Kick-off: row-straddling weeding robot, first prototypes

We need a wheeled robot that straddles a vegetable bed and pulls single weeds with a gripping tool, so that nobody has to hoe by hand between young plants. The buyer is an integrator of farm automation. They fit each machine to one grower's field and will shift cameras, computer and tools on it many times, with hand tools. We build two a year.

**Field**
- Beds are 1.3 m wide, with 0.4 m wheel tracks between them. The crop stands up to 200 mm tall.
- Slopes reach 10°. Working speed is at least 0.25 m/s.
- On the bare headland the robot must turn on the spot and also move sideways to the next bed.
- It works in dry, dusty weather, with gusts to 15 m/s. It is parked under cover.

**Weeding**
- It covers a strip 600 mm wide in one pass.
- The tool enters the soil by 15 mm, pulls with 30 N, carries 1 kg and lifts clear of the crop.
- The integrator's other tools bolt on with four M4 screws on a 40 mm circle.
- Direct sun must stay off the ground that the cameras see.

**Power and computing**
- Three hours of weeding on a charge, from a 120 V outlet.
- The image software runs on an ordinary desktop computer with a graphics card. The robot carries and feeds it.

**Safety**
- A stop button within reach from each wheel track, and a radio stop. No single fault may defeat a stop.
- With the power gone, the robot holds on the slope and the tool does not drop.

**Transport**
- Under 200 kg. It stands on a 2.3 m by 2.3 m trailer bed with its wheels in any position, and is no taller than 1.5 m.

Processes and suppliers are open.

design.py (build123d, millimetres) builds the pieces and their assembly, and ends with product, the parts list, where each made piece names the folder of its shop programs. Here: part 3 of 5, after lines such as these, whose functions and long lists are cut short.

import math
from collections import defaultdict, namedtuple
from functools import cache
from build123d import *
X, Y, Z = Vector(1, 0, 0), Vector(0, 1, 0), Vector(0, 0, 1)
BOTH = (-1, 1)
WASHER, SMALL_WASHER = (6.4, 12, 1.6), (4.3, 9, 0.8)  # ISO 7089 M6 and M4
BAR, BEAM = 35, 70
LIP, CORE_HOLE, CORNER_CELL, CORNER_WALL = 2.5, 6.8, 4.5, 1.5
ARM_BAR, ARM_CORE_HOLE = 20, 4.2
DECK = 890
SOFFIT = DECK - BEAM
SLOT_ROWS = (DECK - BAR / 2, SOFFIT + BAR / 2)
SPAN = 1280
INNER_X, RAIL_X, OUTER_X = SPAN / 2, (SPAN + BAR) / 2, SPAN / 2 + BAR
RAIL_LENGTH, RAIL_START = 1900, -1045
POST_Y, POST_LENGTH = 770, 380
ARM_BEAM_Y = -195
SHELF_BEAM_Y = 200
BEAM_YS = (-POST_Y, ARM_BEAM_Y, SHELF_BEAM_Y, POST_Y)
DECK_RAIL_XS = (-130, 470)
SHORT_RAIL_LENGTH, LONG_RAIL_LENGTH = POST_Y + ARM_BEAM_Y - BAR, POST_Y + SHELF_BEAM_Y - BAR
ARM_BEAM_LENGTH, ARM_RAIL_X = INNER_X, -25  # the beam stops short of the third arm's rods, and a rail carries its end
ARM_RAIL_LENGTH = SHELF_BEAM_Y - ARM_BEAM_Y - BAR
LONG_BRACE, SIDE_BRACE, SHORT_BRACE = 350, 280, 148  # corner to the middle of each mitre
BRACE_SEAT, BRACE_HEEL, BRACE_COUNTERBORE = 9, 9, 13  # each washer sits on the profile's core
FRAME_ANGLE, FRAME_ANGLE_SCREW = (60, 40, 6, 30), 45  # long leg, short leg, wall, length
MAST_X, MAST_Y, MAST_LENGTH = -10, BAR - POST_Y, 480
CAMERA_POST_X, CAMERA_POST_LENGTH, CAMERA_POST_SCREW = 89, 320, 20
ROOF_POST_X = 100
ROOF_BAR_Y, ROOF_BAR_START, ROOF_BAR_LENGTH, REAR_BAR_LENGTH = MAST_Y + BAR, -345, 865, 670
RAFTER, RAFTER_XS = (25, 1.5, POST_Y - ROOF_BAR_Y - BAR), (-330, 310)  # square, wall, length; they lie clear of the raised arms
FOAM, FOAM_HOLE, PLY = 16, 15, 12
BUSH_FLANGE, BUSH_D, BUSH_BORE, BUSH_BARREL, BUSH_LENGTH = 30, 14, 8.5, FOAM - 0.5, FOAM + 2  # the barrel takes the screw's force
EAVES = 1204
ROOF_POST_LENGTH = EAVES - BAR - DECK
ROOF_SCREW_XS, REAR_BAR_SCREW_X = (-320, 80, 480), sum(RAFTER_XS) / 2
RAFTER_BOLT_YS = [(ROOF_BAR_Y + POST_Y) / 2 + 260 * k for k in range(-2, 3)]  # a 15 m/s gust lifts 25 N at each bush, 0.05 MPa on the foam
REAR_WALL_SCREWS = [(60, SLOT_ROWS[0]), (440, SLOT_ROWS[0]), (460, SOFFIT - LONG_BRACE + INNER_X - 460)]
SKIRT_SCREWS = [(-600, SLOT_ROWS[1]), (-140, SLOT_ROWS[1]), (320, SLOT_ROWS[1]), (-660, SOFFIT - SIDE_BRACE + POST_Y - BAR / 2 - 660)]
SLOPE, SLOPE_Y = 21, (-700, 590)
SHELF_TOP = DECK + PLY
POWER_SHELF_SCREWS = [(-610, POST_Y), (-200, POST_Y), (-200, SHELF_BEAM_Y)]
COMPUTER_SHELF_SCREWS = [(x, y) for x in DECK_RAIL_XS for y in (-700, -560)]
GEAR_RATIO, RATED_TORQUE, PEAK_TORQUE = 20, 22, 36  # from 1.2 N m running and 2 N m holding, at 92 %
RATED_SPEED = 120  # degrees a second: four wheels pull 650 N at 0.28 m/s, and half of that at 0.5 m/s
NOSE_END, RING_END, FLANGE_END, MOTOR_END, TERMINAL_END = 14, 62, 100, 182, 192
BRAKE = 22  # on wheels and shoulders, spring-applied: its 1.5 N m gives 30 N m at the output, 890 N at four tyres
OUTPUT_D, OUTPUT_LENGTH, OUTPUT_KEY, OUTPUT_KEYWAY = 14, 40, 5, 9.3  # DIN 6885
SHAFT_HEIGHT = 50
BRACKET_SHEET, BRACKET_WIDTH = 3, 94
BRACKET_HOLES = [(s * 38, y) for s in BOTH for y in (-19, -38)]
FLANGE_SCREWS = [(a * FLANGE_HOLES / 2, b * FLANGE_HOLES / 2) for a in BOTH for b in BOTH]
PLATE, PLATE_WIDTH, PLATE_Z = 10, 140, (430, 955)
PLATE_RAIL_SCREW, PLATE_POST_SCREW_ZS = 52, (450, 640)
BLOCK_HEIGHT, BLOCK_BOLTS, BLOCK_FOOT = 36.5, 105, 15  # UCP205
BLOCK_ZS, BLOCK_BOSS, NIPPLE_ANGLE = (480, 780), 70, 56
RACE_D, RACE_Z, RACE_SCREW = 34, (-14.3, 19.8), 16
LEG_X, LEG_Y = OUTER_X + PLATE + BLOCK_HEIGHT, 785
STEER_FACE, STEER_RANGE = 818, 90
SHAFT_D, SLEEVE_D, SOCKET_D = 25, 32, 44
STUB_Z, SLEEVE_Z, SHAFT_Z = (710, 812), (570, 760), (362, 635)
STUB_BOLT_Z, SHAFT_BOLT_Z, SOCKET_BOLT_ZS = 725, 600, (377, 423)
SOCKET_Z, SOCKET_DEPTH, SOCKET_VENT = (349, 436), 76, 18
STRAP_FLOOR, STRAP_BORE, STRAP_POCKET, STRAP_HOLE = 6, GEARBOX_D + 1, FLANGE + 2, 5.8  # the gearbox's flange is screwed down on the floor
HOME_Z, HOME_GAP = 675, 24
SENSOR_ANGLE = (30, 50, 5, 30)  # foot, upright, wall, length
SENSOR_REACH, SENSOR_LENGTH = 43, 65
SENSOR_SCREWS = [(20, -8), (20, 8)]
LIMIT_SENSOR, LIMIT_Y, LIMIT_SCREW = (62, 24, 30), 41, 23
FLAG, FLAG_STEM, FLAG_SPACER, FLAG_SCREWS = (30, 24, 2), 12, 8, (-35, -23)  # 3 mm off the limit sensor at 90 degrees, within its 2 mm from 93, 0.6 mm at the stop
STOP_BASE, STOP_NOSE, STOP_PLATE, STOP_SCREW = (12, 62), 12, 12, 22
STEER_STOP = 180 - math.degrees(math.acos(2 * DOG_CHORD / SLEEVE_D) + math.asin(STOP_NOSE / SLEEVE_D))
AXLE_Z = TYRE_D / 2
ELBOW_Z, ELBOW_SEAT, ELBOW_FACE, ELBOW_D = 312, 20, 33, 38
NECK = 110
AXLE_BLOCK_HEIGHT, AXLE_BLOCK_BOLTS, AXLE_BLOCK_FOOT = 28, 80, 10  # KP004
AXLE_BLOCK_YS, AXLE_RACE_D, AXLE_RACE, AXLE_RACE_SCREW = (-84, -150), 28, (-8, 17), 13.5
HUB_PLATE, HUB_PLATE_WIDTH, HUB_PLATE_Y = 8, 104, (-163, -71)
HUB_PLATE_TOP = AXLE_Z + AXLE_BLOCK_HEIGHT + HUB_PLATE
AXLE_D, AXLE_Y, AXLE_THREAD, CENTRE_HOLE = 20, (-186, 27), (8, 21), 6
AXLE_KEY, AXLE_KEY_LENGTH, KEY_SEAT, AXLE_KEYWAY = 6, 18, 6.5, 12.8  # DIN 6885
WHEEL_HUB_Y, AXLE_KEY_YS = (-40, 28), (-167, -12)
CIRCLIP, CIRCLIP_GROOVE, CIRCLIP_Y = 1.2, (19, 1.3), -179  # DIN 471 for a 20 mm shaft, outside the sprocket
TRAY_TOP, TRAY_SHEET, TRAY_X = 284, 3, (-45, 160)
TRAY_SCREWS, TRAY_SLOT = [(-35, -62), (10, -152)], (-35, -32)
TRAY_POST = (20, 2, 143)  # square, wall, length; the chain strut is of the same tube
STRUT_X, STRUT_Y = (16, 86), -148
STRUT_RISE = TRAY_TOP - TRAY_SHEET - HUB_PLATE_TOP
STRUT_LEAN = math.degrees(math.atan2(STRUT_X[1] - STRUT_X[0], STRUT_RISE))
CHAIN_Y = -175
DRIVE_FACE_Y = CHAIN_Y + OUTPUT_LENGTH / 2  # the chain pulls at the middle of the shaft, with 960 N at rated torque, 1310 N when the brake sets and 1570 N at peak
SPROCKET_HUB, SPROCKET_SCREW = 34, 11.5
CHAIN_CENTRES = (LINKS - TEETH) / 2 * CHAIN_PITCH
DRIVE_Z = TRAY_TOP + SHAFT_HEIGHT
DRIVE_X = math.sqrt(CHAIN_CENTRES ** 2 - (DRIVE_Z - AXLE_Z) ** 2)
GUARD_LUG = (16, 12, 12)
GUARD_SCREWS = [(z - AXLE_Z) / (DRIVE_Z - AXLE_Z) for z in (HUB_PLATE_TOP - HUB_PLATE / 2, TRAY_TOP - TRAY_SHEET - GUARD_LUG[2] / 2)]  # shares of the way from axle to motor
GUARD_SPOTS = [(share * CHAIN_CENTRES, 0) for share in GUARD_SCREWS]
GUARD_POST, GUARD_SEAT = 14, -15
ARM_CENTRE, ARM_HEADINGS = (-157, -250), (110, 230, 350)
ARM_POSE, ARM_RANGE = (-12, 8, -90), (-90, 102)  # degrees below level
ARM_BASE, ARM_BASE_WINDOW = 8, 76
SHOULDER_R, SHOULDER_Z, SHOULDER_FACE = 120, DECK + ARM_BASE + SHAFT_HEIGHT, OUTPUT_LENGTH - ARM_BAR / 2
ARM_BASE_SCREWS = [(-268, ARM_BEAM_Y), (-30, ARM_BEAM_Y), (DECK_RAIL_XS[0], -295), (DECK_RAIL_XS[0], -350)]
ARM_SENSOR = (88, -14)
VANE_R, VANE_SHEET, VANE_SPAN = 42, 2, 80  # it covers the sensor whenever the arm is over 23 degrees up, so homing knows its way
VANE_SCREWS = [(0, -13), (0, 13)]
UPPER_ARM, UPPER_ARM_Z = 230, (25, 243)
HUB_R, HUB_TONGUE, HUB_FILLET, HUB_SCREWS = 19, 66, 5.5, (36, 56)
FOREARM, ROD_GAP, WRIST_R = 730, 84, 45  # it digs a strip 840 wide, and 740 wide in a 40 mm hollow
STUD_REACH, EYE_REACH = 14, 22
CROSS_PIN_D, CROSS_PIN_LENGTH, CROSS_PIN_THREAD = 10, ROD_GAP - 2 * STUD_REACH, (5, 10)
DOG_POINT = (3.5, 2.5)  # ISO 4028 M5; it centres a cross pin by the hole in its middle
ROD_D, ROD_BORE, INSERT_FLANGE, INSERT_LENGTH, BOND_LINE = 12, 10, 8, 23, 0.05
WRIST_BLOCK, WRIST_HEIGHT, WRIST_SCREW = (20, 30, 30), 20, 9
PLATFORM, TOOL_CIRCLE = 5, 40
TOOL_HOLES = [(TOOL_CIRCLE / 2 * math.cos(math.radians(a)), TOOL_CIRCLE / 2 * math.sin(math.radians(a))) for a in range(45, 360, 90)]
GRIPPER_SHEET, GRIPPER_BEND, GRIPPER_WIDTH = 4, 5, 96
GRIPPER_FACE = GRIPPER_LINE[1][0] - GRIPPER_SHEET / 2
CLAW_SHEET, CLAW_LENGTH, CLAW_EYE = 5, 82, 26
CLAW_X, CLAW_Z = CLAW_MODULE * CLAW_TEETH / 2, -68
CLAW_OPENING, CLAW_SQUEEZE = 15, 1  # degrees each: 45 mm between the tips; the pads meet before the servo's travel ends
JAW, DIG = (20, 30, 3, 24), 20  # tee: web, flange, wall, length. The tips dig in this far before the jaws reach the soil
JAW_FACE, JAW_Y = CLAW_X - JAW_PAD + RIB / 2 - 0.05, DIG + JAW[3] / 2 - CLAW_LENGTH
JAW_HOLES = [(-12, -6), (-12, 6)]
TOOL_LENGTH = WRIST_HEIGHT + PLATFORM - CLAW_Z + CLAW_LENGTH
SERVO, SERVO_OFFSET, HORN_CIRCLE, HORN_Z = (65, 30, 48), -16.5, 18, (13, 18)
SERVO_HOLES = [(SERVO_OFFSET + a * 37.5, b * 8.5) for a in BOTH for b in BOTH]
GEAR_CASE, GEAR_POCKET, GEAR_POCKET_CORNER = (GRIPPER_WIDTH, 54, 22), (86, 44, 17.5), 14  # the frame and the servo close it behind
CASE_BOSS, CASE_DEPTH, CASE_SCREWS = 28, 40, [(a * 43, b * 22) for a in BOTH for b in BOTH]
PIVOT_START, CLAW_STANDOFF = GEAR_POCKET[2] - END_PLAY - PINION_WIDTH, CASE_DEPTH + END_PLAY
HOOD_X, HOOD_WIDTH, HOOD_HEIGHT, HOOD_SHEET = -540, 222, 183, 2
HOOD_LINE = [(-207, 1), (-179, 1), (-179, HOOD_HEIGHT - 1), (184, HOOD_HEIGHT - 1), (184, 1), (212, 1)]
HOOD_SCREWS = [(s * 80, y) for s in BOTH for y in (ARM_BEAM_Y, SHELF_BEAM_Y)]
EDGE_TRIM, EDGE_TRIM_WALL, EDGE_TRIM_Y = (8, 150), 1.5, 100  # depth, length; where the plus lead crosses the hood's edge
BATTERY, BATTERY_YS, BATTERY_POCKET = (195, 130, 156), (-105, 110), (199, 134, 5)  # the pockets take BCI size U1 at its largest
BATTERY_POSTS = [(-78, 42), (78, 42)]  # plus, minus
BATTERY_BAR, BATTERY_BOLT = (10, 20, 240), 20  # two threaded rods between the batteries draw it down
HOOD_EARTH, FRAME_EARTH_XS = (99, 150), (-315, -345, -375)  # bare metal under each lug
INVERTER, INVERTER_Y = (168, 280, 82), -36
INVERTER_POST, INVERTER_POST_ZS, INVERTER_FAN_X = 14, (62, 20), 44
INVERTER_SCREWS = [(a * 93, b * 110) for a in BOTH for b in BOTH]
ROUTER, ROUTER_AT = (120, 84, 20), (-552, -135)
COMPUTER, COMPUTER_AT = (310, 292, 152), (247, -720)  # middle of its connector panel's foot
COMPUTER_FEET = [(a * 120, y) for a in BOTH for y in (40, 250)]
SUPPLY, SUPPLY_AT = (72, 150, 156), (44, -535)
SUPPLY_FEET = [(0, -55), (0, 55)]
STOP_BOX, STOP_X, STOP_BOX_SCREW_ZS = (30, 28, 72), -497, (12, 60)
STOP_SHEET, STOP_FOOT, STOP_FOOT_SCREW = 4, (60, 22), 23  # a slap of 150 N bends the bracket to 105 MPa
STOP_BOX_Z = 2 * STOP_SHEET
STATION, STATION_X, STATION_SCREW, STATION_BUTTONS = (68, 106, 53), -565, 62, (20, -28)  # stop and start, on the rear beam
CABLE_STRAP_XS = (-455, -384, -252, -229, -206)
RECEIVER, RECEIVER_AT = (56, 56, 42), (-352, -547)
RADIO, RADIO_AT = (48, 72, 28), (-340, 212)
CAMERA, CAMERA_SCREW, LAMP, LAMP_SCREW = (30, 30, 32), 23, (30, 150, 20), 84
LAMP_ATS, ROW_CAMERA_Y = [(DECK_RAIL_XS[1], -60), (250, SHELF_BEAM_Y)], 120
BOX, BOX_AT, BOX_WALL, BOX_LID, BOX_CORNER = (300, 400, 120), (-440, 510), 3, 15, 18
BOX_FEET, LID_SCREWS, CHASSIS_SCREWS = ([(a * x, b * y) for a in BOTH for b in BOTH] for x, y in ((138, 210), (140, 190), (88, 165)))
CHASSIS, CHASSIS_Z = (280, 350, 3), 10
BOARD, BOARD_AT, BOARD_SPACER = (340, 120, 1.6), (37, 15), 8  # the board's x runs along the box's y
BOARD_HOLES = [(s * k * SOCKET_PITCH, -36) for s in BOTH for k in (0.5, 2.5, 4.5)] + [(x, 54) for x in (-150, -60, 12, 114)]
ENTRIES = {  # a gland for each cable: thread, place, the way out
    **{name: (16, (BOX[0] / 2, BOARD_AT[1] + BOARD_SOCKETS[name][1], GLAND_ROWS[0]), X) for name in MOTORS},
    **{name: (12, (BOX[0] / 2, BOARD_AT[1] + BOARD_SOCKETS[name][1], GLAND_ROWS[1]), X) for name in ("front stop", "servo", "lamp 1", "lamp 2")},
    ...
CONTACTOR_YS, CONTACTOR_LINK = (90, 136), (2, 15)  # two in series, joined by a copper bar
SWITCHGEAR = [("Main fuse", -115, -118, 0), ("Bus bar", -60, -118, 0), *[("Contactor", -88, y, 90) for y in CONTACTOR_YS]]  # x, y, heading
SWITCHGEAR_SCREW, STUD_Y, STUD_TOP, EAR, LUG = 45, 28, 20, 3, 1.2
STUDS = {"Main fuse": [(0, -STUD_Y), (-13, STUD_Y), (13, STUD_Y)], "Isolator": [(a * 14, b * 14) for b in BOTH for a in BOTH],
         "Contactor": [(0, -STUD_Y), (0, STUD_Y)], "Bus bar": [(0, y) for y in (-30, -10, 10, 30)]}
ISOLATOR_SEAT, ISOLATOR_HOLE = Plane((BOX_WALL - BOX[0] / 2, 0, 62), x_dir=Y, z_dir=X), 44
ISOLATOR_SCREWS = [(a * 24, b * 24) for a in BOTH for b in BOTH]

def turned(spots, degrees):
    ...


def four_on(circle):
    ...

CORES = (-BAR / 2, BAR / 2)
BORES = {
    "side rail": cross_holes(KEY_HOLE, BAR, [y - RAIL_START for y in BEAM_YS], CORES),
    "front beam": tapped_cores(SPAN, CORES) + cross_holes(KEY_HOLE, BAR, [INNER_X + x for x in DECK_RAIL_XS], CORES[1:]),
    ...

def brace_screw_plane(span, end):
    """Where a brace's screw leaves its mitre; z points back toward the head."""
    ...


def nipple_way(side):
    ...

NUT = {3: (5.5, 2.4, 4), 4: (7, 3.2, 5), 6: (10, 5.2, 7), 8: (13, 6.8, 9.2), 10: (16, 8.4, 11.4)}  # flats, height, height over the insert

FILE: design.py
def make_axle_key():
    with BuildPart() as key:
        with BuildSketch():
            SlotOverall(AXLE_KEY_LENGTH, AXLE_KEY - 0.02)
        extrude(amount=AXLE_KEY)
    return key.part


# ---------------------------------------------------------------- layout: where each copy stands, what it moves with, and when it goes in
# Screws and set screws without a lock nut or a serrated flange go in with medium threadlocker

places, bodies, slot_nuts = defaultdict(list), defaultdict(list, frame=[]), defaultdict(list)
joins, joints, stops, loops, couples, drives, terminals, glands, tie_mounts = [], [], [], [], [], [], {}, {}, {}
CORNERS = {"front left": (-1, -1), "front right": (1, -1), "rear left": (-1, 1), "rear right": (1, 1)}
FRONT_BEAM, ARM_BEAM, SHELF_BEAM, REAR_BEAM = "Front beam-1", "Arm beam-1", "Shelf beam-1", "Rear beam-1"
DECK_RAILS = ("Short rail-1", "Long rail-1")
SIDE_RAIL = {-1: "Side rail-1", 1: "Side rail-2"}
FENDER_WASHER, WIDE_WASHER = (8.4, 30, 4), {4: (4.3, 12, 1), 6: (6.4, 18, 1.6)}
PLAIN_PIECES = ("Stepper motor", "Motor terminal", "Motor rotor", "Gearbox output", "Gearbox flange", "Gearbox ring", "Gearbox nose")
BRAKED_PIECES = ("Drive motor", "Drive terminal", "Drive rotor", "Drive output", "Drive flange", "Drive ring", "Drive nose", "Drive brake")


def seat(origin, z=Z, x=None):
    """A place with its z axis, and its x axis if that matters."""
    return Plane(origin, x_dir=x, z_dir=z).location


def spot(where, x=0, y=0, z=0):
    return (where * Pos(x, y, z)).position


def way(where, direction=Z):
    return (where * Pos(direction)).position - where.position


def place_of(copy):
    piece, _, number = copy.rpartition("-")
    return places[piece][int(number) - 1]


def place(piece, where, body="frame"):
    """Adds a copy, and gives its name."""
    places[piece].append(where)
    bodies[body].append(f"{piece}-{len(places[piece])}")
    return bodies[body][-1]


def put(copies, direction=None, travel=60):
    step = {"put": [copies] if isinstance(copies, str) else copies}
    return step | {"from": direction, "travel": travel} if direction else step


def fit(piece, wheres, body="frame", travel=60):
    """Places copies that go in along their own z axis, such as screws, and gives their step."""
    return put([place(piece, where, body) for where in wheres], way(wheres[0]), travel)


def aside(name, steps, direction, travel=100):
    """Builds a group on the bench, then fits it."""
    return [{"group": name, "steps": steps}, put("@" + name, direction, travel)]


def end_screws(bar, zs, ys=(0,)):
    """Screws in a profile's cores. Their heads slide into the next profile's slot."""
    return [fit("Button screw M8x20", [place_of(bar) * seat(Vector(0, y, z) + out * LIP, out) for y in ys]) for z, out in zip(zs, (-Z, Z))]


def loaded(bar, length, direction, travel=100, screws=()):
    """A profile takes its slot nuts and these screws on the bench."""
    return aside(bar.lower(), [put(bar), put(slot_nuts[bar], way(place_of(bar)), length + 2 * BAR), *screws], direction, travel)


def to_slot(bar, mouths, grip, screw):
    """Screws something of thickness grip to a profile. Each mouth lies on the profile's face, z outward and x along the slot."""
    slot_nuts[bar] += [place("Slot nut", mouth) for mouth in mouths]
    return [fit(screw, [mouth * Pos(0, 0, grip) for mouth in mouths])]


def to_rafter(mouths, grip, bolt):
    return [fit(bolt, [mouth * Pos(0, 0, grip) for mouth in mouths]), fit("Lock nut M6", [mouth * seat((0, 0, -RAFTER[0]), -Z, X) for mouth in mouths], travel=14)]


def angle_bracket(corner, long_bar, long_way, short_bar, short_way):
    """An angle in the corner between two bars: each leg's bar, and the way the leg runs. A rafter is bolted through."""
    at, wall = seat(corner, long_way.cross(short_way), long_way), FRAME_ANGLE[2]
    steps = [put(place("Angle bracket", at), long_way + short_way, 30),
             *to_slot(short_bar, [seat(spot(at, y=BAR / 2), long_way, way(place_of(short_bar)))], wall, "Cap screw M6x16")]
    mouth = at * seat((FRAME_ANGLE_SCREW, 0, 0), Y, X)
    return steps + (to_rafter([mouth], wall, "Flange bolt M6x40") if "Rafter" in long_bar else to_slot(long_bar, [mouth], wall, "Cap screw M6x16"))


def cross_bolt(hub, z, direction, across, bolt, body, pin=None):
    """A bolt across an upright hub and its shaft, through the spring pin that carries the torque."""
    centre, steps = seat((*tuple(place_of(hub).position)[:2], z), direction, Z), []
    if pin:
        joins.append([place(pin, centre, body), hub, "press"])
        steps.append(put(joins[-1][0], direction))
    return steps + [fit(bolt, [centre * Pos(0, 0, across / 2)], body, 70), fit("Lock nut M6", [centre * seat((0, 0, -across / 2), -Z, X)], body, 14)]


def hinge(name, on, moves, at, axis, limits=None):
    joints.append({"name": name, "type": "hinge", "on": on, "moves": moves, "at": at, "axis": axis} | ({"range": limits} if limits else {}))


def gearmotor(joint, where, key, fixed, moving, speed, brake=False):
    """A gearmotor whose key points that way; it drives the joint. Gives its copies."""
    motor, terminal, rotor, output, *case_pieces = BRAKED_PIECES if brake else PLAIN_PIECES
    parts = [place(piece, where * Pos(0, 0, -BRAKE * brake), fixed) for piece in (motor, terminal)] + [place(piece, where, fixed) for piece in case_pieces]
    output, rotor = place(output, seat(where.position, way(where), key), moving), place(rotor, where, f"{joint} rotor")
    hinge(f"{joint} rotor", fixed, f"{joint} rotor", spot(where, z=-FLANGE_END), next(j["axis"] for j in joints if j["name"] == joint))
    couples.append({"follows": f"{joint} rotor", "drive": joint, "ratio": GEAR_RATIO, "between": [rotor, output], "unit": True})
    terminals[joint] = parts[1]
    drives.append({"joint": joint, "by": [parts[0], output], "rated": RATED_TORQUE, "peak": PEAK_TORQUE, "speed": speed, "brake": brake})
    return [*parts, output, rotor]


def bracketed_gearmotor(joint, foot, key, fixed, moving, terminal_row):
    """A braked gearmotor in its bracket, built on the bench; the shaft points along the foot's -y."""
    bracket = place("Motor bracket", foot, fixed)
    face = foot * seat((0, -RING_END, SHAFT_HEIGHT), -Y, terminal_row)
    heads = [face * Pos(x, y, BRACKET_SHEET - RING_END) for x, y in FLANGE_SCREWS]
    return [put(bracket), put(gearmotor(joint, face, key, fixed, moving, RATED_SPEED, brake=True), -way(face), 120), fit("Cap screw M5x12", heads, fixed)]


def home_sensor(face, back, up):
    """An M12 sensor on its bracket: its face, the way its body runs, and the way from the bracket's seat to the sensor."""
    corner = seat(face + back * SENSOR_REACH - up * BLOCK_HEIGHT, up.cross(back), -back)
    return [put(place("Sensor bracket", corner), up),
            fit("Cap screw M4x12", [corner * seat((u, SENSOR_ANGLE[2], v), Y) for u, v in SENSOR_SCREWS], travel=20),
            fit("Home sensor", [seat(face, back)], travel=50), fit("Sensor nut", [seat(face + back * SENSOR_REACH, back, up)], travel=25)]


def lay_deck():
    steps = []
    for piece, y in zip(("Front beam", "Arm beam", "Shelf beam", "Rear beam"), BEAM_YS):
        beam = place(piece, seat((-INNER_X, y, DECK - BAR), X, Y))
        steps += loaded(beam, SPAN, Z, screws=end_screws(beam, [0] if beam == ARM_BEAM else [0, SPAN], CORES))
    rail = place("Arm rail", seat((ARM_RAIL_X, ARM_BEAM_Y + BAR / 2, DECK - BAR), Y, -X))
    steps += aside("arm rail", [put(rail), *end_screws(rail, [0, ARM_RAIL_LENGTH], CORES)], X, OUTER_X + BAR)
    for piece, length, s, x in zip(("Short rail", "Long rail"), (SHORT_RAIL_LENGTH, LONG_RAIL_LENGTH), BOTH, DECK_RAIL_XS):
        rail = place(piece, seat((x, BAR / 2 - POST_Y, SLOT_ROWS[0]), Y, -X))
        steps += loaded(rail, length, X * s, INNER_X, end_screws(rail, [0, length]))
    for beam, y, s in ((FRONT_BEAM, -POST_Y, 1), (ARM_BEAM, ARM_BEAM_Y, -1)):
        steps += angle_bracket((DECK_RAIL_XS[0], y + s * BAR / 2, DECK - BAR), DECK_RAILS[0], Y * s, beam, -Z)
    for s in BOTH:
        steps += loaded(place("Side rail", seat((s * RAIL_X, RAIL_START, DECK - BAR), Y, -X)), RAIL_LENGTH, -Y, RAIL_LENGTH)
    return steps

def lay_corner(sx, sy):
    """Leg plate, post and three knee braces."""
    out, inward = X * sx, Y * -sy
    plate = place("Leg plate", seat((sx * (OUTER_X + PLATE / 2), sy * LEG_Y, PLATE_Z[0]), inward.cross(Z), inward) * Pos(0, 0, -PLATE / 2))
    steps = [put(plate, out)]
    steps += to_slot(SIDE_RAIL[sx], [seat((sx * OUTER_X, sy * LEG_Y + s * PLATE_RAIL_SCREW, z), out, Y) for s in BOTH for z in SLOT_ROWS], PLATE, "Cap screw M6x20")
    post = place("Leg post", Pos(sx * RAIL_X, sy * POST_Y, SOFFIT - POST_LENGTH))
    steps += loaded(post, POST_LENGTH, -Z)
    steps += to_slot(post, [seat((sx * OUTER_X, sy * POST_Y, z), out, Z) for z in PLATE_POST_SCREW_ZS], PLATE, "Cap screw M6x20")
    beam = FRONT_BEAM if sy < 0 else REAR_BEAM
    for piece, span, along, bar in (("Short brace", SHORT_BRACE, -out, beam), ("Long brace", LONG_BRACE, -out, beam), ("Side brace", SIDE_BRACE, inward, SIDE_RAIL[sx])):
        corner = Vector(sx * RAIL_X, sy * POST_Y, SOFFIT) + along * (BAR / 2)
        at = seat(corner + (along - Z) * (span / 2), along + Z, Z - along)
        steps.append(put(place(piece, at), (along - Z).normalized()))
        for end, onto in ((-1, post), (1, bar)):
            mouth = at * brace_screw_plane(span, end).location
            steps += [fit("Washer M6", [mouth * Pos(0, 0, BRACE_SEAT)]), *to_slot(onto, [mouth], BRACE_SEAT + WASHER[2], "Cap screw M6x20")]
    return steps


def lay_column(name, sx, sy):
    """Stub, sleeve and shaft in two pillow blocks, with their stop, sensors and the steering gearmotor."""
    leg, out = f"{name} leg", X * sx
    level = lambda z: seat((sx * LEG_X, sy * LEG_Y, z), Z, -out)
    hinge(f"{name} steering", "frame", leg, level(BLOCK_ZS[0]).position, Z, [-STEER_STOP, STEER_STOP])
    sleeve = place("Coupling sleeve", level(SLEEVE_Z[0]), leg)
    bench = [put(sleeve), put(place("Steering stub", level(STUB_Z[0]), leg), Z), put(place("Steering shaft", level(SHAFT_Z[0]), leg), -Z)]
    for z, direction in ((STUB_BOLT_Z, -out), (SHAFT_BOLT_Z, -Y)):
        bench += cross_bolt(sleeve, z, direction, SLEEVE_D, "Flange bolt M6x40", leg, "Spring pin 8x30")
    bench.append(fit("Cap screw M6x10", [seat(level(HOME_Z).position - Y * (SLEEVE_D / 2), -Y)], leg))  # the home sensor's target
    flag = seat(level(STUB_BOLT_Z).position - out * (SLEEVE_D / 2 + FLAG_SPACER + FLAG[2] / 2), X, Y) * Pos(0, 0, -FLAG[2] / 2)
    seats = [level(STUB_BOLT_Z + z) * seat((SLEEVE_D / 2, 0, 0), X) for z in FLAG_SCREWS]
    bench += [fit("Flag spacer", seats, leg), put(place("Limit flag", flag, leg), -out), fit("Button screw M5x14", [at * Pos(0, 0, FLAG_SPACER + FLAG[2]) for at in seats], leg)]
    for which, z, side in zip(("Lower", "Upper"), BLOCK_ZS, BOTH):
        bench += [put([place(f"{which} pillow block", level(z)), place("Steering race", level(z), leg)], Z * side, 150),
                  fit(f"{which} grease nipple", [level(z) * seat(nipple_way(sx) * (BLOCK_BOSS / 2), nipple_way(sx))]),
                  fit("Set screw M6x6", [level(z) * seat((-SHAFT_D / 2 - 6, 0, RACE_SCREW), -X)], leg)]
    stop = place("Steering stop", level(SLEEVE_Z[0]))
    stops.extend({"joint": f"{name} steering", "at": s * STEER_STOP, "between": [sleeve, stop]} for s in BOTH)
    steps = [put(stop, out), fit("Cap screw M6x20", [place_of(stop) * seat((BLOCK_HEIGHT - STOP_BASE[0], s * STOP_SCREW, STOP_PLATE / 2), -X) for s in BOTH])]
    steps += aside(f"{name} column", bench, out)
    feet = [level(z) * Pos(BLOCK_HEIGHT, s * BLOCK_BOLTS / 2) for z in BLOCK_ZS for s in BOTH]
    steps += [fit("Flange bolt M10x40", [foot * seat((-BLOCK_FOOT, 0, 0), -X, Z) for foot in feet]), fit("Lock nut M10", [foot * seat((PLATE, 0, 0), X, Z) for foot in feet], travel=150)]
    strap = level(STEER_FACE + RING_END)
    motor = gearmotor(f"{name} steering", seat(level(STEER_FACE).position, -Z, -out), -out, "frame", leg, 45)
    bench = [put(place("Motor strap", strap)), put(motor, Z, 140),  # its four screws are tightened last, once the stub has centred the gearbox
             fit("Cap screw M5x16", [strap * seat((x, y, -STRAP_FLOOR), -Z) for x, y in FLANGE_SCREWS])]
    steps += aside(f"{name} steering motor", bench, Z, 90)
    steps.append(fit("Cap screw M6x30", [strap * seat(Vector(bore.at) - X * bore.depth, -X) for bore in BORES["motor strap"]]))
    limit = seat((sx * (OUTER_X + PLATE), sy * LEG_Y - LIMIT_Y, STUB_BOLT_Z), out, Z * -sx)
    steps += [fit("Limit sensor", [limit]), fit("Cap screw M4x40", [limit * Pos(s * LIMIT_SCREW, 0, LIMIT_SENSOR[2]) for s in BOTH])]
    return steps + home_sensor(level(HOME_Z).position - Y * HOME_GAP, -Y, out)


def lay_fork(name, sx, sy):
    """The welded gooseneck with its axle, wheel and drive. The rear forks are the front ones turned half round."""
    leg, wheel, shaft, hand = f"{name} leg", f"{name} wheel", f"{name} drive", sx * sy
    at = seat((sx * LEG_X, sy * LEG_Y, 0), Z, X * -sy)
    back = way(at, Y)
    socket = place("Fork socket", at * Pos(0, 0, ELBOW_Z + ELBOW_SEAT), leg)
    upper = place("Pipe elbow", at * seat((0, 0, ELBOW_Z), Z, -Y), leg)
    neck = place("Neck pipe", at * seat((0, -ELBOW_SEAT, ELBOW_Z), -Y), leg)
    lower = place("Pipe elbow", at * seat((0, -NECK, ELBOW_Z), -Z, Y), leg)
    down = place("Down pipe", at * Pos(0, -NECK, HUB_PLATE_TOP - HUB_PLATE), leg)
    plate = place("Hub plate", at * Pos(0, -NECK, HUB_PLATE_TOP - HUB_PLATE), leg)
    boss = place("Pipe boss", at * Pos(0, -NECK, HUB_PLATE_TOP), leg)
    post = place("Tray post", at * Pos(hand * (SOCKET_D + TRAY_POST[0]) / 2, 0, TRAY_TOP - TRAY_SHEET), leg)
    tray = place("Left tray" if hand > 0 else "Right tray", at * Pos(0, 0, TRAY_TOP - TRAY_SHEET), leg)
    strut = place("Chain strut", at * Rot(0, 0, 90 - 90 * hand) * Pos(sum(STRUT_X) / 2, hand * STRUT_Y, HUB_PLATE_TOP + STRUT_RISE / 2) * Rot(0, STRUT_LEAN, 0), leg)
    lug = place("Guard lug", at * Pos(hand * GUARD_SCREWS[1] * DRIVE_X, HUB_PLATE_Y[0], TRAY_TOP - TRAY_SHEET - GUARD_LUG[2] / 2), leg)
    seams = [(socket, upper), (upper, neck), (neck, lower), (lower, down), (down, plate), (boss, plate), (boss, down),
             (post, socket), (tray, post), (tray, lower), (strut, plate), (strut, tray), (lug, tray)]
    bench = [put(socket), put(upper, -Z), put(neck, -back), put(lower, -back), put(tray, -Z, 140), put(down, -Z), put(boss, -Z), put(plate, -Z), put(post, Z, 160), put(strut, -back, 80), put(lug, -back)]
    joins.extend([a, b, "weld"] for a, b in seams)  # MIG fillets, in a jig that takes the socket's bore and the hub plate's holes; the socket is reamed afterwards
    heads = [at * Pos(hand * x, y, TRAY_TOP) for x, y in TRAY_SCREWS]
    bench += [fit("Cap screw M6x12", heads, leg, 18), fit("Lock nut M6", [head * seat((0, 0, -TRAY_SHEET), -Z, X) for head in heads], leg, 14)]

    axle = lambda y, z=Y, x=-Z: at * seat((0, y, AXLE_Z), z, x)
    hinge(wheel, leg, wheel, axle(AXLE_BLOCK_YS[0]).position, Y)
    blocks = [axle(y, Y * s, Z) for y, s in zip(AXLE_BLOCK_YS, BOTH)]
    for bearing in blocks:
        bench += [put([place("Axle block", bearing, leg), place("Axle race", bearing, wheel)], -Z),
                  fit("Flange bolt M8x18", [bearing * seat((AXLE_BLOCK_HEIGHT - AXLE_BLOCK_FOOT, s * AXLE_BLOCK_BOLTS / 2, 0), -X) for s in BOTH], leg)]
    run = Vector(hand * DRIVE_X, 0, DRIVE_Z - AXLE_Z).normalized()  # from axle to motor; the keys point this way
    key = lambda y, s: {"put": [place("Axle key", axle(y, run, Y) * Pos(0, 0, KEY_SEAT), wheel)], "path": [way(at, run) * 5, back * (100 * s)]}
    bench.append(put(place("Axle", axle(AXLE_Y[0], x=run), wheel), back, 130))
    foot = at * Pos(hand * DRIVE_X, DRIVE_FACE_Y + RING_END, TRAY_TOP)
    hinge(shaft, leg, shaft, spot(at, hand * DRIVE_X, DRIVE_FACE_Y, DRIVE_Z), Y)
    bench += aside(shaft, bracketed_gearmotor(shaft, foot, way(at, run), leg, shaft, -Z), -back, 230)
    bench += [fit("Cap screw M6x16", [foot * Pos(x, y, BRACKET_SHEET) for x, y in BRACKET_HOLES], leg, 18),
              fit("Lock nut M6", [foot * seat((x, y, -TRAY_SHEET), -Z, X) for x, y in BRACKET_HOLES], leg, 14)]
    low = axle(CHAIN_Y, x=run)
    high = low * Pos(CHAIN_CENTRES, 0) * Rot(180, 0, 0)
    pair = [place("Axle sprocket", low, wheel), place("Motor sprocket", high, shaft)]
    chain = place("Chain", low, leg)
    caps = [low * seat((x, y, GUARD_SEAT), -Z) for x, y in GUARD_SPOTS]
    couples.append({"follows": wheel, "drive": shaft, "between": pair, "belt": chain})
    bench += [put(place("Guard plate", low, leg), -back), key(AXLE_KEY_YS[0], -1), put(pair, -back), put(place("Circlip", axle(CIRCLIP_Y, x=run), wheel), -back, 20),
              fit("Set screw M5x6", [low * seat((-AXLE_D / 2 - 6, 0, SPROCKET_SCREW), -X)], wheel, 12),
              fit("Set screw M5x8", [high * seat((-OUTPUT_D / 2 - 8, 0, SPROCKET_SCREW), -X)], shaft, 14), {"put": [chain], "in_place": "wound"},
              put(place("Chain cover", low, leg), -back), fit("Washer M4", caps, leg), fit("Cap screw M4x35", [cap * Pos(0, 0, SMALL_WASHER[2]) for cap in caps], leg),
              fit("Set screw M5x6", [bearing * seat((-AXLE_D / 2 - 6, 0, AXLE_RACE_SCREW), -X) for bearing in blocks], wheel), key(AXLE_KEY_YS[1], 1),
              put([place("Rim", axle(0, x=run), wheel), place("Tyre", axle(0), wheel)], back, 150),
              fit("Fender washer M8", [axle(WHEEL_HUB_Y[1])], wheel), fit("Flange bolt M8x18", [axle(WHEEL_HUB_Y[1] + FENDER_WASHER[2])], wheel)]
    steps = [put(place("Thrust collar", at * Pos(0, 0, SOCKET_Z[1]), leg), -Z, 110), *aside(f"{name} fork", bench, -Z)]
    for z, pin in zip(SOCKET_BOLT_ZS, ("Spring pin 8x40", None)):
        steps += cross_bolt(socket, z, -back, SOCKET_D, "Flange bolt M6x55", leg, pin)
    return steps


def arm_frame(heading, z):
    return Pos(*ARM_CENTRE, z) * Rot(0, 0, heading)


def shoulder_frame(heading, angle):
    return arm_frame(heading, SHOULDER_Z) * Pos(SHOULDER_R, 0) * Rot(0, angle, 0)


def wrist_centre(angles):
    """The platform lies one forearm from each elbow, less its own radius."""
    a, b, c = (spot(shoulder_frame(h, angle), UPPER_ARM) - way(arm_frame(h, 0), X) * WRIST_R for h, angle in zip(ARM_HEADINGS, angles))
    u, v = a - c, b - c
    normal = u.cross(v)
    centre = (v * u.dot(u) - u * v.dot(v)).cross(normal) / (2 * normal.dot(normal))
    return c + centre - normal.normalized() * math.sqrt(FOREARM ** 2 - centre.dot(centre))


def reach(x, y, z):
    """Shoulder moves that bring the claws' tips to that height, and the platform that far from the arm's centre."""
    moves = {}
    for k, (heading, drawn) in enumerate(zip(ARM_HEADINGS, ARM_POSE), 1):
        (u, v), = turned([(x, y)], -heading)
        out, down = u + WRIST_R - SHOULDER_R, SHOULDER_Z - z - TOOL_LENGTH
        far = math.hypot(out, down)
        angle = math.atan2(down, out) - math.acos((UPPER_ARM ** 2 + far ** 2 + v ** 2 - FOREARM ** 2) / (2 * UPPER_ARM * far))
        moves[f"shoulder {k}"] = round(math.degrees(angle) - drawn, 1)
    return moves


def lay_gripper(tool):
    """Under the platform: the servo behind the frame, and the gear case with two claws before it."""
    front = lambda x, lift=0, z=-Y, across=X: tool * seat((x, GRIPPER_FACE - lift, CLAW_Z), z, across)
    ahead, ears_back = way(tool, -Y), front(CLAW_X, -GRIPPER_SHEET - EAR)
    servo = [place("Servo", ears_back, "platform"), place("Servo horn", ears_back, "driven claw")]
    steps = [put(place("Gripper frame", tool, "platform"), -Z), fit("Cap screw M4x10", [tool * seat((x, y, -GRIPPER_SHEET), -Z) for x, y in TOOL_HOLES], "platform"),
             put(servo, -ahead), fit("Cap screw M4x8", [ears_back * seat((x, y, 0), -Z) for x, y in SERVO_HOLES], "platform"),
             fit("Cap screw M3x5", [ears_back * Pos(x, y, HORN_Z[1]) for x, y in four_on(HORN_CIRCLE)], "driven claw")]
    bench, pivots = [put(place("Gear case", front(0), "platform"))], []
    for body, s in (("driven claw", 1), ("idler claw", -1)):
        pivots.append(place("Claw pivot", front(s * CLAW_X, PIVOT_START), body))
        claw = place("Claw", front(s * CLAW_X, CLAW_STANDOFF + CLAW_SHEET * (s > 0), Y * s, X * -s), body)
        at = place_of(claw) * seat((JAW_FACE, JAW_Y, (CLAW_SHEET - s * (CLAW_SHEET + JAW[2])) / 2), Y * s, X)
        jaw, pad, cap = place("Jaw", at, body), place("Jaw pad", at * seat((0, 0, 0), Y, Z), body), front(s * CLAW_X, CLAW_STANDOFF + CLAW_SHEET)
        joins.append([pad, jaw, "glue"])  # contact cement
        bench += [put(pivots[-1], -ahead),
                  *aside(body, [put(claw), put(jaw, ahead), put(pad, way(at, X)),
                                fit("Cap screw M3x14", [at * seat((x, -JAW[2] / 2 - CLAW_SHEET, z), -Y) for x, z in JAW_HOLES], body),
                                fit("Lock nut M3", [at * seat((x, JAW[2] / 2, z), Y) for x, z in JAW_HOLES], body)], ahead),
                  fit("Wide washer M6", [cap], body), fit("Cap screw M6x12", [cap * Pos(0, 0, WIDE_WASHER[6][2])], body)]
    middle = (GEAR_POCKET[2] + CASE_DEPTH) / 2
    hinge("grip", "platform", "driven claw", front(CLAW_X, middle).position, ahead, [-CLAW_SQUEEZE, CLAW_OPENING])
    hinge("idler claw", "platform", "idler claw", front(-CLAW_X, middle).position, ahead, [-CLAW_OPENING, CLAW_SQUEEZE])
    couples.append({"follows": "idler claw", "drive": "grip", "ratio": -1, "between": pivots[::-1]})
    drives.append({"joint": "grip", "by": servo, "rated": 5, "peak": 8, "speed": 280})  # 2.7 A at rated torque; its current limit is set to the peak
    heads = [front(0, GEAR_CASE[2]) * Pos(x, y) for x, y in CASE_SCREWS]
    return steps + [*aside("gear case", bench, ahead), fit("Washer M4", heads, "platform"), fit("Cap screw M4x35", [head * Pos(0, 0, SMALL_WASHER[2]) for head in heads], "platform"),
                    fit("Lock nut M4", [front(0) * seat((x, y, -GRIPPER_SHEET), -Z, X) for x, y in CASE_SCREWS], "platform")]


def lay_arm():
    steps = [put(place("Arm base", arm_frame(0, DECK)), Z)]
    for x, y in ARM_BASE_SCREWS:
        bar, along = (ARM_BEAM, X) if y == ARM_BEAM_Y else (DECK_RAILS[0], Y)
        steps += to_slot(bar, [seat((x, y, DECK), Z, along)], ARM_BASE - 0.13, "Sunk screw M6x16")
    centre = wrist_centre(ARM_POSE)
    tool = Pos(centre) * Rot(0, 0, ARM_HEADINGS[2]) * Pos(0, 0, -WRIST_HEIGHT - PLATFORM)
    hand, rods = [put(place("Platform", tool * Pos(0, 0, PLATFORM) * Rot(180, 0, 0), "platform"))], []
    for k, (heading, angle) in enumerate(zip(ARM_HEADINGS, ARM_POSE), 1):
        base, shoulder, arm, joint = arm_frame(heading, DECK + ARM_BASE), shoulder_frame(heading, angle), f"upper arm {k}", f"shoulder {k}"
        side, wrist = way(base, Y), Pos(centre) * Rot(0, 0, heading) * Pos(WRIST_R, 0)
        elbow, foot = shoulder * Pos(UPPER_ARM, 0), base * Pos(SHOULDER_R, SHOULDER_FACE + RING_END)
        hinge(joint, "frame", arm, spot(shoulder, y=SHOULDER_FACE), side, [limit - angle for limit in ARM_RANGE])  # it reaches its ends only with the other two moving too
        pin = lambda hole: seat((0, -CROSS_PIN_LENGTH / 2, 0), Y, hole)
        dog = lambda hole: seat(hole * (CROSS_PIN_D / 2 - DOG_POINT[1] + 8), hole)
        cap = shoulder * seat((0, -ARM_BAR / 2, 0), -Y, X)
        bench = bracketed_gearmotor(joint, foot, way(shoulder, X), "frame", arm, X)
        bench += [fit("Arm hub", [shoulder * seat((0, 0, 0), -Y, X)], arm),
                  fit("Home vane", [cap], arm), fit("Cap screw M4x10", [cap * Pos(x, y, VANE_SHEET) for x, y in VANE_SCREWS], arm), fit("Cap screw M5x12", [cap * Pos(0, 0, VANE_SHEET)], arm),
                  fit("Set screw M5x8", [shoulder * seat((-OUTPUT_D / 2 - 8, 0, 0), -X)], arm),
                  *aside(arm, [put(place("Upper arm", shoulder * seat((UPPER_ARM_Z[0], 0, 0), X, Y), arm)),
                               put(place("Double slot nut", shoulder * seat((sum(HUB_SCREWS) / 2, 0, -ARM_BAR / 2), -Z, X), arm), way(shoulder, -X))], way(shoulder)),
                  fit("Button screw M5x14", [shoulder * seat((x, 0, -HUB_R), -Z) for x in HUB_SCREWS], arm),
                  fit("Cross pin", [elbow * pin(X)], arm), fit("Dog screw M5x8", [elbow * dog(X)], arm)]
        steps += aside(joint, bench, Z, 120) + [fit("Cap screw M6x10", [foot * Pos(x, y, BRACKET_SHEET) for x, y in BRACKET_HOLES], travel=14)]
        hand += [fit("Wrist block", [wrist * Pos(0, 0, -WRIST_HEIGHT)], "platform"),
                 fit("Sunk screw M4x12", [wrist * seat((0, s * WRIST_SCREW, 0.12 - WRIST_HEIGHT - PLATFORM), -Z) for s in BOTH], "platform"),
                 fit("Cross pin", [wrist * pin(Z)], "platform"), fit("Dog screw M5x8", [wrist * dog(Z)], "platform")]
        for s, letter in zip(BOTH, "ab"):
            forearm, (top, bottom) = f"rod {k}{letter}", (spot(end, y=s * ROD_GAP / 2) for end in (elbow, wrist))
            along = (bottom - top).normalized()
            across = side - along * side.dot(along)
            tube = place("Carbon tube", seat(top + along * (EYE_REACH + INSERT_FLANGE), along), forearm)
            bench = [put(tube)]
            for ball, inward, body in ((top, along, arm), (bottom, -along, "platform")):
                insert = place("Rod insert", seat(ball + inward * EYE_REACH, inward), forearm)
                link = [place("Ball eye", seat(ball, inward, across), forearm), place("Ball stud", seat(ball, side * s), body)]
                bench += aside(insert.lower(), [put(insert), put(link, -inward)], -inward)  # the eye is screwed tight first, with threadlocker
                joins.append([insert, tube, "glue"])  # epoxy, cured in one jig that holds the studs of all six rods parallel and at their distance
            rods += [{"group": forearm, "steps": bench}, {"put": ["@" + forearm], "path": [side * (10 * s), way(base, X) * 30 + Z * 8, along * -700]}]
            joints.append({"name": f"elbow {k}{letter}", "type": "ball", "on": arm, "moves": forearm, "at": top, "axis": side})  # each eye tilts 35 degrees at most
            if forearm == "rod 3b":
                joints.append({"name": "wrist", "type": "ball", "on": forearm, "moves": "platform", "at": bottom, "axis": side})
            else:
                loops.append({"between": [forearm, "platform"], "type": "ball", "at": bottom, "axis": side})
    for heading in ARM_HEADINGS:
        base = arm_frame(heading, DECK + ARM_BASE)
        steps += home_sensor(spot(base, *ARM_SENSOR, BLOCK_HEIGHT), way(base, -Y), Z)
    return steps + aside("hand", hand + lay_gripper(tool), -Z) + rods


def lay_box():
    """The control box, open: glands, switchgear and the controller board on its chassis, the isolator in its wall."""
    box = Pos(*BOX_AT, SHELF_TOP)
    top, wall = box * Pos(0, 0, CHASSIS_Z + CHASSIS[2]), box * ISOLATOR_SEAT.location
    steps = [fit("Control box", [box]), fit("Tapping screw 4.2x13", [box * Pos(x, y, EAR) for x, y in BOX_FEET]),
             fit("Box chassis", [box * Pos(0, 0, CHASSIS_Z)], travel=120), fit("Cap screw M4x10", [top * Pos(x, y) for x, y in CHASSIS_SCREWS])]
    for name, (d, at, out) in ENTRIES.items():
        glands[name] = place("Split gland" if name == "controller" else f"Gland M{d}", box * seat(at, out, Z.cross(out)))
        steps += [put(glands[name], out, 20)] * (name != "controller")
    for piece, x, y, heading in SWITCHGEAR:
        at = top * Pos(x, y) * Rot(0, 0, heading)
        steps += [fit(piece, [at], travel=120), fit("Cap screw M4x8", [at * Pos(0, s * SWITCHGEAR_SCREW, EAR) for s in BOTH])]
    linked, (thickness, width) = [at * Pos(*STUDS["Contactor"][1], STUD_TOP) for at in places["Contactor"]], CONTACTOR_LINK
    steps += [put(place("Contactor link", linked[0] * seat((-width / 2, 0, thickness / 2), X, Z)), Z), fit("Terminal nut", [at * Pos(0, 0, thickness) for at in linked], travel=20)]
    steps += [{"put": [place("Isolator", wall)], "path": [X * 45, Z * 100]}, fit("Cap screw M4x10", [wall * seat((x, y, -BOX_WALL), -Z) for x, y in ISOLATOR_SCREWS], travel=20)]
    board = top * Pos(*BOARD_AT, BOARD_SPACER) * Rot(0, 0, 90)
    return steps + [fit("Board spacer", [board * Pos(x, y, -BOARD_SPACER) for x, y in BOARD_HOLES]), fit("Controller board", [board], travel=120),
                    fit("Cap screw M3x14", [board * Pos(x, y, BOARD[2]) for x, y in BOARD_HOLES])]


def stud_nuts(piece, *numbers):
    return fit("Terminal nut", [at * Pos(*STUDS[piece][k], STUD_TOP + LUG) for at in places[piece] for k in numbers], travel=20)


def shut_box():
    """The leads behind the isolator, which is off, are made fast; then the lid goes on."""
    lid = place_of("Control box-1") * Pos(0, 0, BOX[2] - BOX_LID)
    return [put(glands["controller"], -Y, 20), stud_nuts("Isolator", 2, 3), stud_nuts("Bus bar", 1, 2, 3), stud_nuts("Contactor", 0),
            fit("Terminal nut", [places[piece][0] * Pos(0, 0, INVERTER_POST + LUG) for piece in ("Plus post", "Minus post")]),
            put([place("Box lid", lid), place("Lid gasket", lid)], Z), fit("Cap screw M4x25", [lid * Pos(x, y, BOX_LID) for x, y in LID_SCREWS])]


def lay_stops():
    """A stop button on the front beam, stop and start on the rear beam, and the radio stop."""
    front, rear = Pos(STOP_X, -POST_Y, DECK), seat((STATION_X, POST_Y + BAR / 2, SLOT_ROWS[0]), Y, Z)
    radio = Pos(*RADIO_AT, SHELF_TOP) * Rot(0, 0, 90)
    box = front * Pos(0, 0, STOP_BOX_Z)
    bench = [put(place("Stop bracket", front)), put([place("Stop box", box), place("Stop button", box * seat((0, -STOP_BOX[1] / 2, STOP_BOX[2] - 20), -Y))], -Y),
             fit("Cap screw M4x10", [box * seat((0, STOP_BOX[1] / 2 + STOP_SHEET, z), Y) for z in STOP_BOX_SCREW_ZS])]
    return [*aside("front stop", bench, Z), *to_slot(FRONT_BEAM, [front * Pos(s * STOP_FOOT_SCREW, 0) for s in BOTH], STOP_SHEET, "Cap screw M6x12"),
            put([place("Stop station", rear), *[place(piece, rear * Pos(0, y, STATION[2])) for piece, y in zip(("Stop mushroom", "Start button"), STATION_BUTTONS)]], Y),
            *to_slot(REAR_BEAM, [rear * Pos(0, s * STATION_SCREW) * Rot(0, 0, 90) for s in BOTH], EAR, "Cap screw M6x12"),
            fit("Radio stop", [radio]), fit("Tapping screw 4.2x13", [radio * Pos(0, s * SWITCHGEAR_SCREW, EAR) for s in BOTH])]


def lay_power():
    """The left shelf: batteries under their hood, inverter and router on top, the control box behind."""
    shelf = place("Power shelf", Pos(0, 0, DECK))
    steps = [{"put": [shelf], "path": [Z * 2, Y * 60, Z * 300]}]
    beam_at = dict(zip(BEAM_YS, (FRONT_BEAM, ARM_BEAM, SHELF_BEAM, REAR_BEAM)))
    for x, y in POWER_SHELF_SCREWS:
        steps += to_slot(beam_at[y], [Pos(x, y, DECK)], PLY, "Flange screw M6x20")
    steps += lay_box() + lay_stops()
    floor = SHELF_TOP - BATTERY_POCKET[2]
    batteries = [place("Battery", Pos(HOOD_X, y, floor) * Rot(0, 0, turn)) for y, turn in zip(BATTERY_YS, (0, 180))]
    middle, bar_top = sum(BATTERY_YS) / 2, floor + BATTERY[2] + BATTERY_BAR[0]
    heads, tails = ([seat((HOOD_X, middle + s * BATTERY_BOLT, z), out) for s in BOTH] for z, out in ((bar_top, Z), (DECK, -Z)))
    steps += [put(batteries, Z), put(place("Battery bar", seat((HOOD_X, middle - BATTERY_BAR[2] / 2, bar_top - BATTERY_BAR[0] / 2), Y, Z)), Z),
              fit("Threaded rod M6x200", [at * Pos(0, 0, 10.5) for at in heads], travel=220),
              fit("Washer M6", heads), fit("Lock nut M6", [at * Pos(0, 0, WASHER[2]) for at in heads]),
              fit("Wide washer M6", tails), fit("Lock nut M6", [at * Pos(0, 0, WIDE_WASHER[6][2]) for at in tails])]
    hood = place("Battery hood", Pos(HOOD_X, 0, SHELF_TOP))
    lid = SHELF_TOP + HOOD_HEIGHT
    inverter, router = place("Inverter", Pos(HOOD_X, INVERTER_Y, lid)), place("Router", Pos(*ROUTER_AT, lid + INVERTER[2]))
    front = place_of(inverter) * seat((0, -INVERTER[1] / 2, 0), -Y, X)
    hubs = [place("Fan hub", front * Pos(s * INVERTER_FAN_X, INVERTER[2] / 2)) for s in BOTH]
    poles = [place(piece, front * Pos(0, z)) for piece, z in zip(("Plus post", "Minus post"), INVERTER_POST_ZS)]
    joins.append([router, inverter, "glue"])  # self-adhesive hook-and-loop tape
    earth = place_of(hood) * seat((HOOD_EARTH[0], HOOD_LINE[3][0] + HOOD_SHEET / 2, HOOD_EARTH[1]), Y, Z)
    feet = [place_of(inverter) * Pos(x, y) for x, y in INVERTER_SCREWS]
    rear_edge = seat((0, HOOD_LINE[3][0] + HOOD_SHEET / 2, lid - HOOD_HEIGHT / 2), Y, X)  # both battery leads bend round it
    trims = [place("Edge trim", Pos(HOOD_X - HOOD_WIDTH / 2, 0) * edge) for edge in (Pos(0, EDGE_TRIM_Y, lid), rear_edge)]
    joins.extend([trim, hood, "clamp"] for trim in trims)
    bench = [put(hood), put(trims, -X), put([inverter, *hubs, *poles], Z), fit("Cap screw M4x12", [foot * Pos(0, 0, EAR) for foot in feet]),
             fit("Lock nut M4", [foot * seat((0, 0, -HOOD_SHEET), -Z) for foot in feet]), put(router, Z),
             fit("Flange bolt M6x16", [earth * seat((0, 0, -HOOD_SHEET), -Z)], travel=20), fit("Nut M6", [earth]), fit("Lock nut M6", [earth * Pos(0, 0, NUT[6][1] + LUG)])]
    steps += to_slot(SHELF_BEAM, [seat((x, SHELF_BEAM_Y - BAR / 2, SLOT_ROWS[1]), -Y, X) for x in FRAME_EARTH_XS], LUG, "Flange bolt M6x10")
    steps += [stud_nuts("Main fuse", 0, 1, 2), stud_nuts("Isolator", 0, 1), stud_nuts("Bus bar", 0),  # all before the isolator is fast and covered before the batteries are connected
              fit("Terminal nut", [place_of(battery) * Pos(x, y, BATTERY[2] + 3 + LUG) for battery in batteries for x, y in BATTERY_POSTS]),
              {"group": "hood", "steps": bench}, {"put": ["@hood"], "path": [X * -20, Z * 200]}]
    for x, y in HOOD_SCREWS:
        steps += to_slot(beam_at[y], [Pos(HOOD_X + x, y, DECK)], PLY + HOOD_SHEET, "Button screw M6x22")
    return steps


def lay_computer():
    """Mast and camera post, the right shelf with the computer, cameras and lamps."""
    steps = []
    for piece, x, z, side in (("Mast", MAST_X, SOFFIT, Z), ("Camera post", CAMERA_POST_X, DECK - CAMERA_POST_LENGTH, -Z)):
        steps += to_slot(FRONT_BEAM, [seat((x, MAST_Y - BAR / 2, row), Y, X) for row in SLOT_ROWS], LIP, "Flange screw M6x10")
        steps += loaded(place(piece, seat((x, MAST_Y, z), Z, Y)), MAST_LENGTH, side, 80)  # its slot slides over the heads
    for s in BOTH:
        steps += to_slot("Camera post-1", [place_of("Camera post-1") * seat((0, s * BAR / 2, CAMERA_POST_SCREW), Y * s, Z)], 0, "Flange screw M6x10")
    computer, supply = Pos(*COMPUTER_AT, SHELF_TOP), Pos(*SUPPLY_AT, SHELF_TOP)
    feet = [at * seat((x, y, -PLY), -Z) for at, spots in ((computer, COMPUTER_FEET), (supply, SUPPLY_FEET)) for x, y in spots]
    bench = [put(place("Computer shelf", Pos(0, 0, DECK))), put([place("Computer", computer), place("Computer panel", computer)], Z), fit("Computer supply", [supply]),
             fit("Wide washer M4", feet), fit("Cap screw M4x20", [foot * Pos(0, 0, 1) for foot in feet])]
    steps += aside("computer", bench, Z, 450)
    for rail, x in zip(DECK_RAILS, DECK_RAIL_XS):
        steps += to_slot(rail, [seat((x, y, DECK), Z, Y) for u, y in COMPUTER_SHELF_SCREWS if u == x], PLY, "Flange screw M6x20")
    for piece, bar, at, screw in (("Soil camera", DECK_RAILS[1], seat((DECK_RAIL_XS[1], ARM_CENTRE[1], DECK - BAR), -Z, X), CAMERA_SCREW),
                                  ("Lamp", DECK_RAILS[1], seat((*LAMP_ATS[0], DECK - BAR), -Z, X), LAMP_SCREW), ("Lamp", SHELF_BEAM, seat((*LAMP_ATS[1], SOFFIT), -Z, Y), LAMP_SCREW),
                                  ("Row camera", DECK_RAILS[1], seat((DECK_RAIL_XS[1], ROW_CAMERA_Y, DECK - BAR), -Z, X), CAMERA_SCREW)):
        steps += [fit(piece, [at]), *to_slot(bar, [at * Pos(0, s * screw) * Rot(0, 0, 90) for s in BOTH], EAR, "Cap screw M6x12")]
    return steps

def hang(bar, mouths):
    return [fit("Panel bush", mouths), *to_slot(bar, mouths, BUSH_LENGTH, "Flange screw M6x25")]


def lay_walls():
    """Skirts and rear walls of foam board."""
    steps = []
    for k, (piece, s) in enumerate((("Left skirt", -1), ("Right skirt", 1)), 1):
        steps.append(put(place(piece, seat((s * (OUTER_X + FOAM / 2) - FOAM / 2, 0, 0), X, Y)), X * s))
        *high, low = [(s * OUTER_X, y, z) for y, z in SKIRT_SCREWS]
        steps += hang(SIDE_RAIL[s], [seat(p, X * s, Y) for p in high]) + hang(f"Side brace-{k}", [seat(low, X * s, Y + Z)])
        face = POST_Y + BAR / 2
        steps.append(put(place("Rear wall", seat((0, face + FOAM * (s > 0), 0), Y * -s, X * s)), Y))
        *high, low = [(s * x, face, z) for x, z in REAR_WALL_SCREWS]
        steps += hang(REAR_BEAM, [seat(p, Y, X) for p in high]) + hang(f"Long brace-{k + 2}", [seat(low, Y, Z - X * s)])
    return steps


def lay_roof():
    """A bar on the mast and one on the roof post with two rafters between them, the sloping wall and the roof."""
    middle = EAVES - BAR / 2
    bar, rear = (place(piece, seat((ROOF_BAR_START, y, middle), X, Y)) for piece, y in (("Roof bar", ROOF_BAR_Y), ("Rear roof bar", POST_Y)))
    steps = loaded(bar, ROOF_BAR_LENGTH, Z, 140, to_slot(bar, [seat((MAST_X, MAST_Y + BAR / 2, middle), -Y, X)], LIP, "Flange screw M6x10"))
    for s in BOTH:
        steps += angle_bracket((MAST_X + s * BAR / 2, MAST_Y + BAR / 2, middle), bar, X * s, "Mast-1", -Y)
    steps += loaded(rear, REAR_BAR_LENGTH, -X, 260)
    for x, s in zip(RAFTER_XS, BOTH):
        rafter = place("Rafter", seat((x, ROOF_BAR_Y + BAR / 2, EAVES - RAFTER[0] / 2), Y, -X))
        steps += [put(rafter, Z), *angle_bracket((x - s * RAFTER[0] / 2, ROOF_BAR_Y + BAR / 2, middle), rafter, Y, bar, X * -s),
                  *angle_bracket((x - s * RAFTER[0] / 2, POST_Y - BAR / 2, middle), rafter, -Y, rear, X * -s)]
    rise = (EAVES - DECK) / 2
    wall = place("Sloping wall", Pos(RAIL_X - rise * math.tan(math.radians(SLOPE)), sum(SLOPE_Y) / 2, DECK + rise) * Rot(0, -SLOPE, 0))
    roof, binding, receiver = place("Roof", Pos(0, 0, EAVES)), place("Roof tape", Pos(0, 0, EAVES)), place("Satellite receiver", Pos(*RECEIVER_AT, EAVES + FOAM))
    joins.extend([[wall, SIDE_RAIL[1], "glue"], [roof, wall, "glue"], [receiver, roof, "glue"]])  # self-adhesive hook-and-loop tape
    joins.append([binding, roof, "glue"])
    steps += [put(wall, Z), *aside("roof", [put(roof), put(binding, -X - Y)], Z, 120)]
    steps += hang(bar, [Pos(x, ROOF_BAR_Y, EAVES) for x in ROOF_SCREW_XS]) + hang(rear, [Pos(REAR_BAR_SCREW_X, POST_Y, EAVES)])
    mouths = [Pos(x, y, EAVES) for x in RAFTER_XS for y in RAFTER_BOLT_YS]
    return steps + [fit("Panel bush", mouths), *to_rafter(mouths, BUSH_LENGTH, "Flange bolt M6x55"), put(receiver, Z)]


def lay_roof_post():
    post = place("Roof post", Pos(ROOF_POST_X, POST_Y, DECK))
    return aside("roof post", [put(post), *end_screws(post, [0, ROOF_POST_LENGTH])], X, INNER_X)


def lay_tie_mounts():
    """Mounts for the ties of the trunks, motor cables and mains cords, in rows along the slots."""
    high, low = SLOT_ROWS
    rows = {"left rail": (SIDE_RAIL[-1], Z, [(-RAIL_X, y, DECK) for y in (-290, -430, -570)]),
            "corner": (FRONT_BEAM, Y, [(-570, BAR / 2 - POST_Y, high)]),
            "front beam": (FRONT_BEAM, Z, [(x, -POST_Y, DECK) for x in (-70, 230, 540)]),
            "shelf beam": (SHELF_BEAM, Z, [(x, SHELF_BEAM_Y, DECK) for x in (-70, 140)]),
            "long rail": (DECK_RAILS[1], Z, [(DECK_RAIL_XS[1], y, DECK) for y in (30, -340)]),
            "rear beam": (REAR_BEAM, -Y, [(x, POST_Y - BAR / 2, high) for x in (-40, 240, 520)]),
            "rear left": (SIDE_RAIL[-1], -X, [(-OUTER_X, 690, low)]),
            "rear right": (SIDE_RAIL[1], X, [(OUTER_X, 690, low)]),
            "cord rail": (SIDE_RAIL[-1], X, [(-INNER_X, -590, high)]),
            "cord beam": (FRONT_BEAM, -Y, [(-620, -POST_Y - BAR / 2, low)]),
            "mains top": (SHELF_BEAM, Z, [(-145, SHELF_BEAM_Y, DECK)]),
            "mains beam": (SHELF_BEAM, -Y, [(x, SHELF_BEAM_Y - BAR / 2, high) for x in (90, 360)]),
            "mains rail": (DECK_RAILS[1], -X, [(DECK_RAIL_XS[1] - BAR / 2, y, high) for y in (70, -130, -330)])}
    steps = []
    for row, (bar, out, spots) in rows.items():
        for k, at in enumerate(spots, 1):
            mount = tie_mounts[f"{row} {k}"] = place("Tie mount", seat(at, out, way(place_of(bar))))
            joins.append([mount, bar, "clamp"])
            steps.append(put(mount, out, 20) | {"turn": {"at": at, "axis": out, "angle": 90}})
    return steps


def lay_out():
    """Places every copy, and gives the order of assembly."""
    steps = lay_deck()
    steps[-4:-4] = lay_roof_post()  # it slides in before the side rails close the slot
    for sx, sy in CORNERS.values():
        steps += lay_corner(sx, sy)
    for name, (sx, sy) in CORNERS.items():
        steps += lay_column(name, sx, sy)
    for name, (sx, sy) in CORNERS.items():
        steps += lay_fork(name, sx, sy)
    steps += lay_computer() + lay_arm() + lay_power() + lay_tie_mounts() + lay_walls() + shut_box() + lay_roof()
    for brace in [bar for bar in slot_nuts if "brace" in bar]:  # those that carry a board take its nut on the bench
        k = next(k for k, step in enumerate(steps) if step.get("put") == [brace])
        steps[k:k + 1] = loaded(brace, 2 * LONG_BRACE, steps[k]["from"], steps[k]["travel"])
    straps = [place("Cable strap", seat((x, -POST_Y, DECK - BAR), X, Y)) for x in CABLE_STRAP_XS]
    joins.extend([strap, FRONT_BEAM, "tie"] for strap in straps)
    straps.append(place("Gearbox tie", place_of("Drive ring-7") * Pos(0, 0, -NOSE_END - 6)))
    joins.append([straps[-1], "Drive ring-7", "tie"])
    return steps + [fit("Mains plug", [seat((-594, -804, 648), (1, 0, -0.35), Y)]), {"put": straps, "in_place": "tied"}]  # the plug hangs free on its cord


# ---------------------------------------------------------------- wiring
# BAT     two 12.8 V 50 Ah LiFePO4 batteries in series, 1280 Wh: 53 A with everything at full load; 13 A in the mean of weeding, for 3.5 hours
#         > 40 A fuse > isolator > board J18 (+24V, 29 A);   > 30 A fuse > the isolator's other pole > inverter-charger (24 A), which so can't feed a board that is keyed off
# VAUX    +24V, 4 A fuse: lamps J21, J22, the precharge and the stop circuit
# VSTOP   VAUX, 1 A fuse, which a short between the two channels blows. Each stop breaks both, and either drops relay K1 and both contactors:
#         channel A feeds the coils: the charger's contact J15, open on mains > front stop J12 > radio J14 > rear stop J13;   channel B is their return: J12 > J13 > J14 > GND
#         The start button (J13) pulls K1 in through both contactors' mirror contacts (J16, J23), so a welded one blocks the start. K1 holds itself and charges VMOT
#         through 5 ohms and a 2 A fuse, with 5 A at most; once VMOT has risen and the button is let go, relay K3 closes the contactors.
#         Diode D8 keeps K1's holding voltage off the button's line, so the microcontroller sees the button open, and a jammed one starts nothing.
# VMOT    behind the two contactors in series (J19), a 7.5 A fuse for each motor. Each motor has its own driver and encoder on the RS-485 bus:
#         steering J1, J3, J8, J10 (1 A), drives J2, J4, J9, J11 (4 A), shoulders J5, J6, J7 (1.5 A). Home and limit sensors go to their motor's inputs.
# BRAKE   VMOT, 3 A fuse, through relay K2: 0.2 A to release each drive's and shoulder's brake, on its cable's fifth core. A stop or a loss of power sets them.
# VSERVO  12 V from VMOT, 4 A fuse: servo J20, 2.7 A while it grips.   +12V from VAUX, 2 A: router J17 and microcontroller.   5 V by USB: cameras and satellite receiver
# 120 V   inverter > computer supply (3 A) > mainboard, processor and graphics card; charging cord > inverter-charger (4 A)
# PE      the inverter's case, the hood and battery minus are each bonded to the frame with 6 mm2, so a lead that chafes through blows its fuse;
#         the battery's plus lead, ahead of the fuses, is sleeved and passes the hood on a rubber trim

MOTOR_AMPS, LOOP_AMPS, SERVO_AMPS = {"steering": 1, "drive": 4, "shoulder": 1.5}, 0.3, 2.7
STOP_CORES = {"charger": ("VSTOP", "STOPA1"), "front stop": ("STOPA1", "STOPA2", "RETURN", "STOPB1"), "radio": ("VSTOP", "GND", "STOPA2", "STOPA3", "STOPB2", "GND"),
              "rear stop": ("STOPA3", "STOPA4", "START", "STOPB1", "STOPB2"), "coil 1": ("COIL", "RETURN", "START", "MIRROR"), "coil 2": ("COIL", "RETURN", "MIRROR", "READY")}
CONTROL_AMPS = {"BRAKE": 0.2} | {net: LOOP_AMPS for nets in STOP_CORES.values() for net in nets}
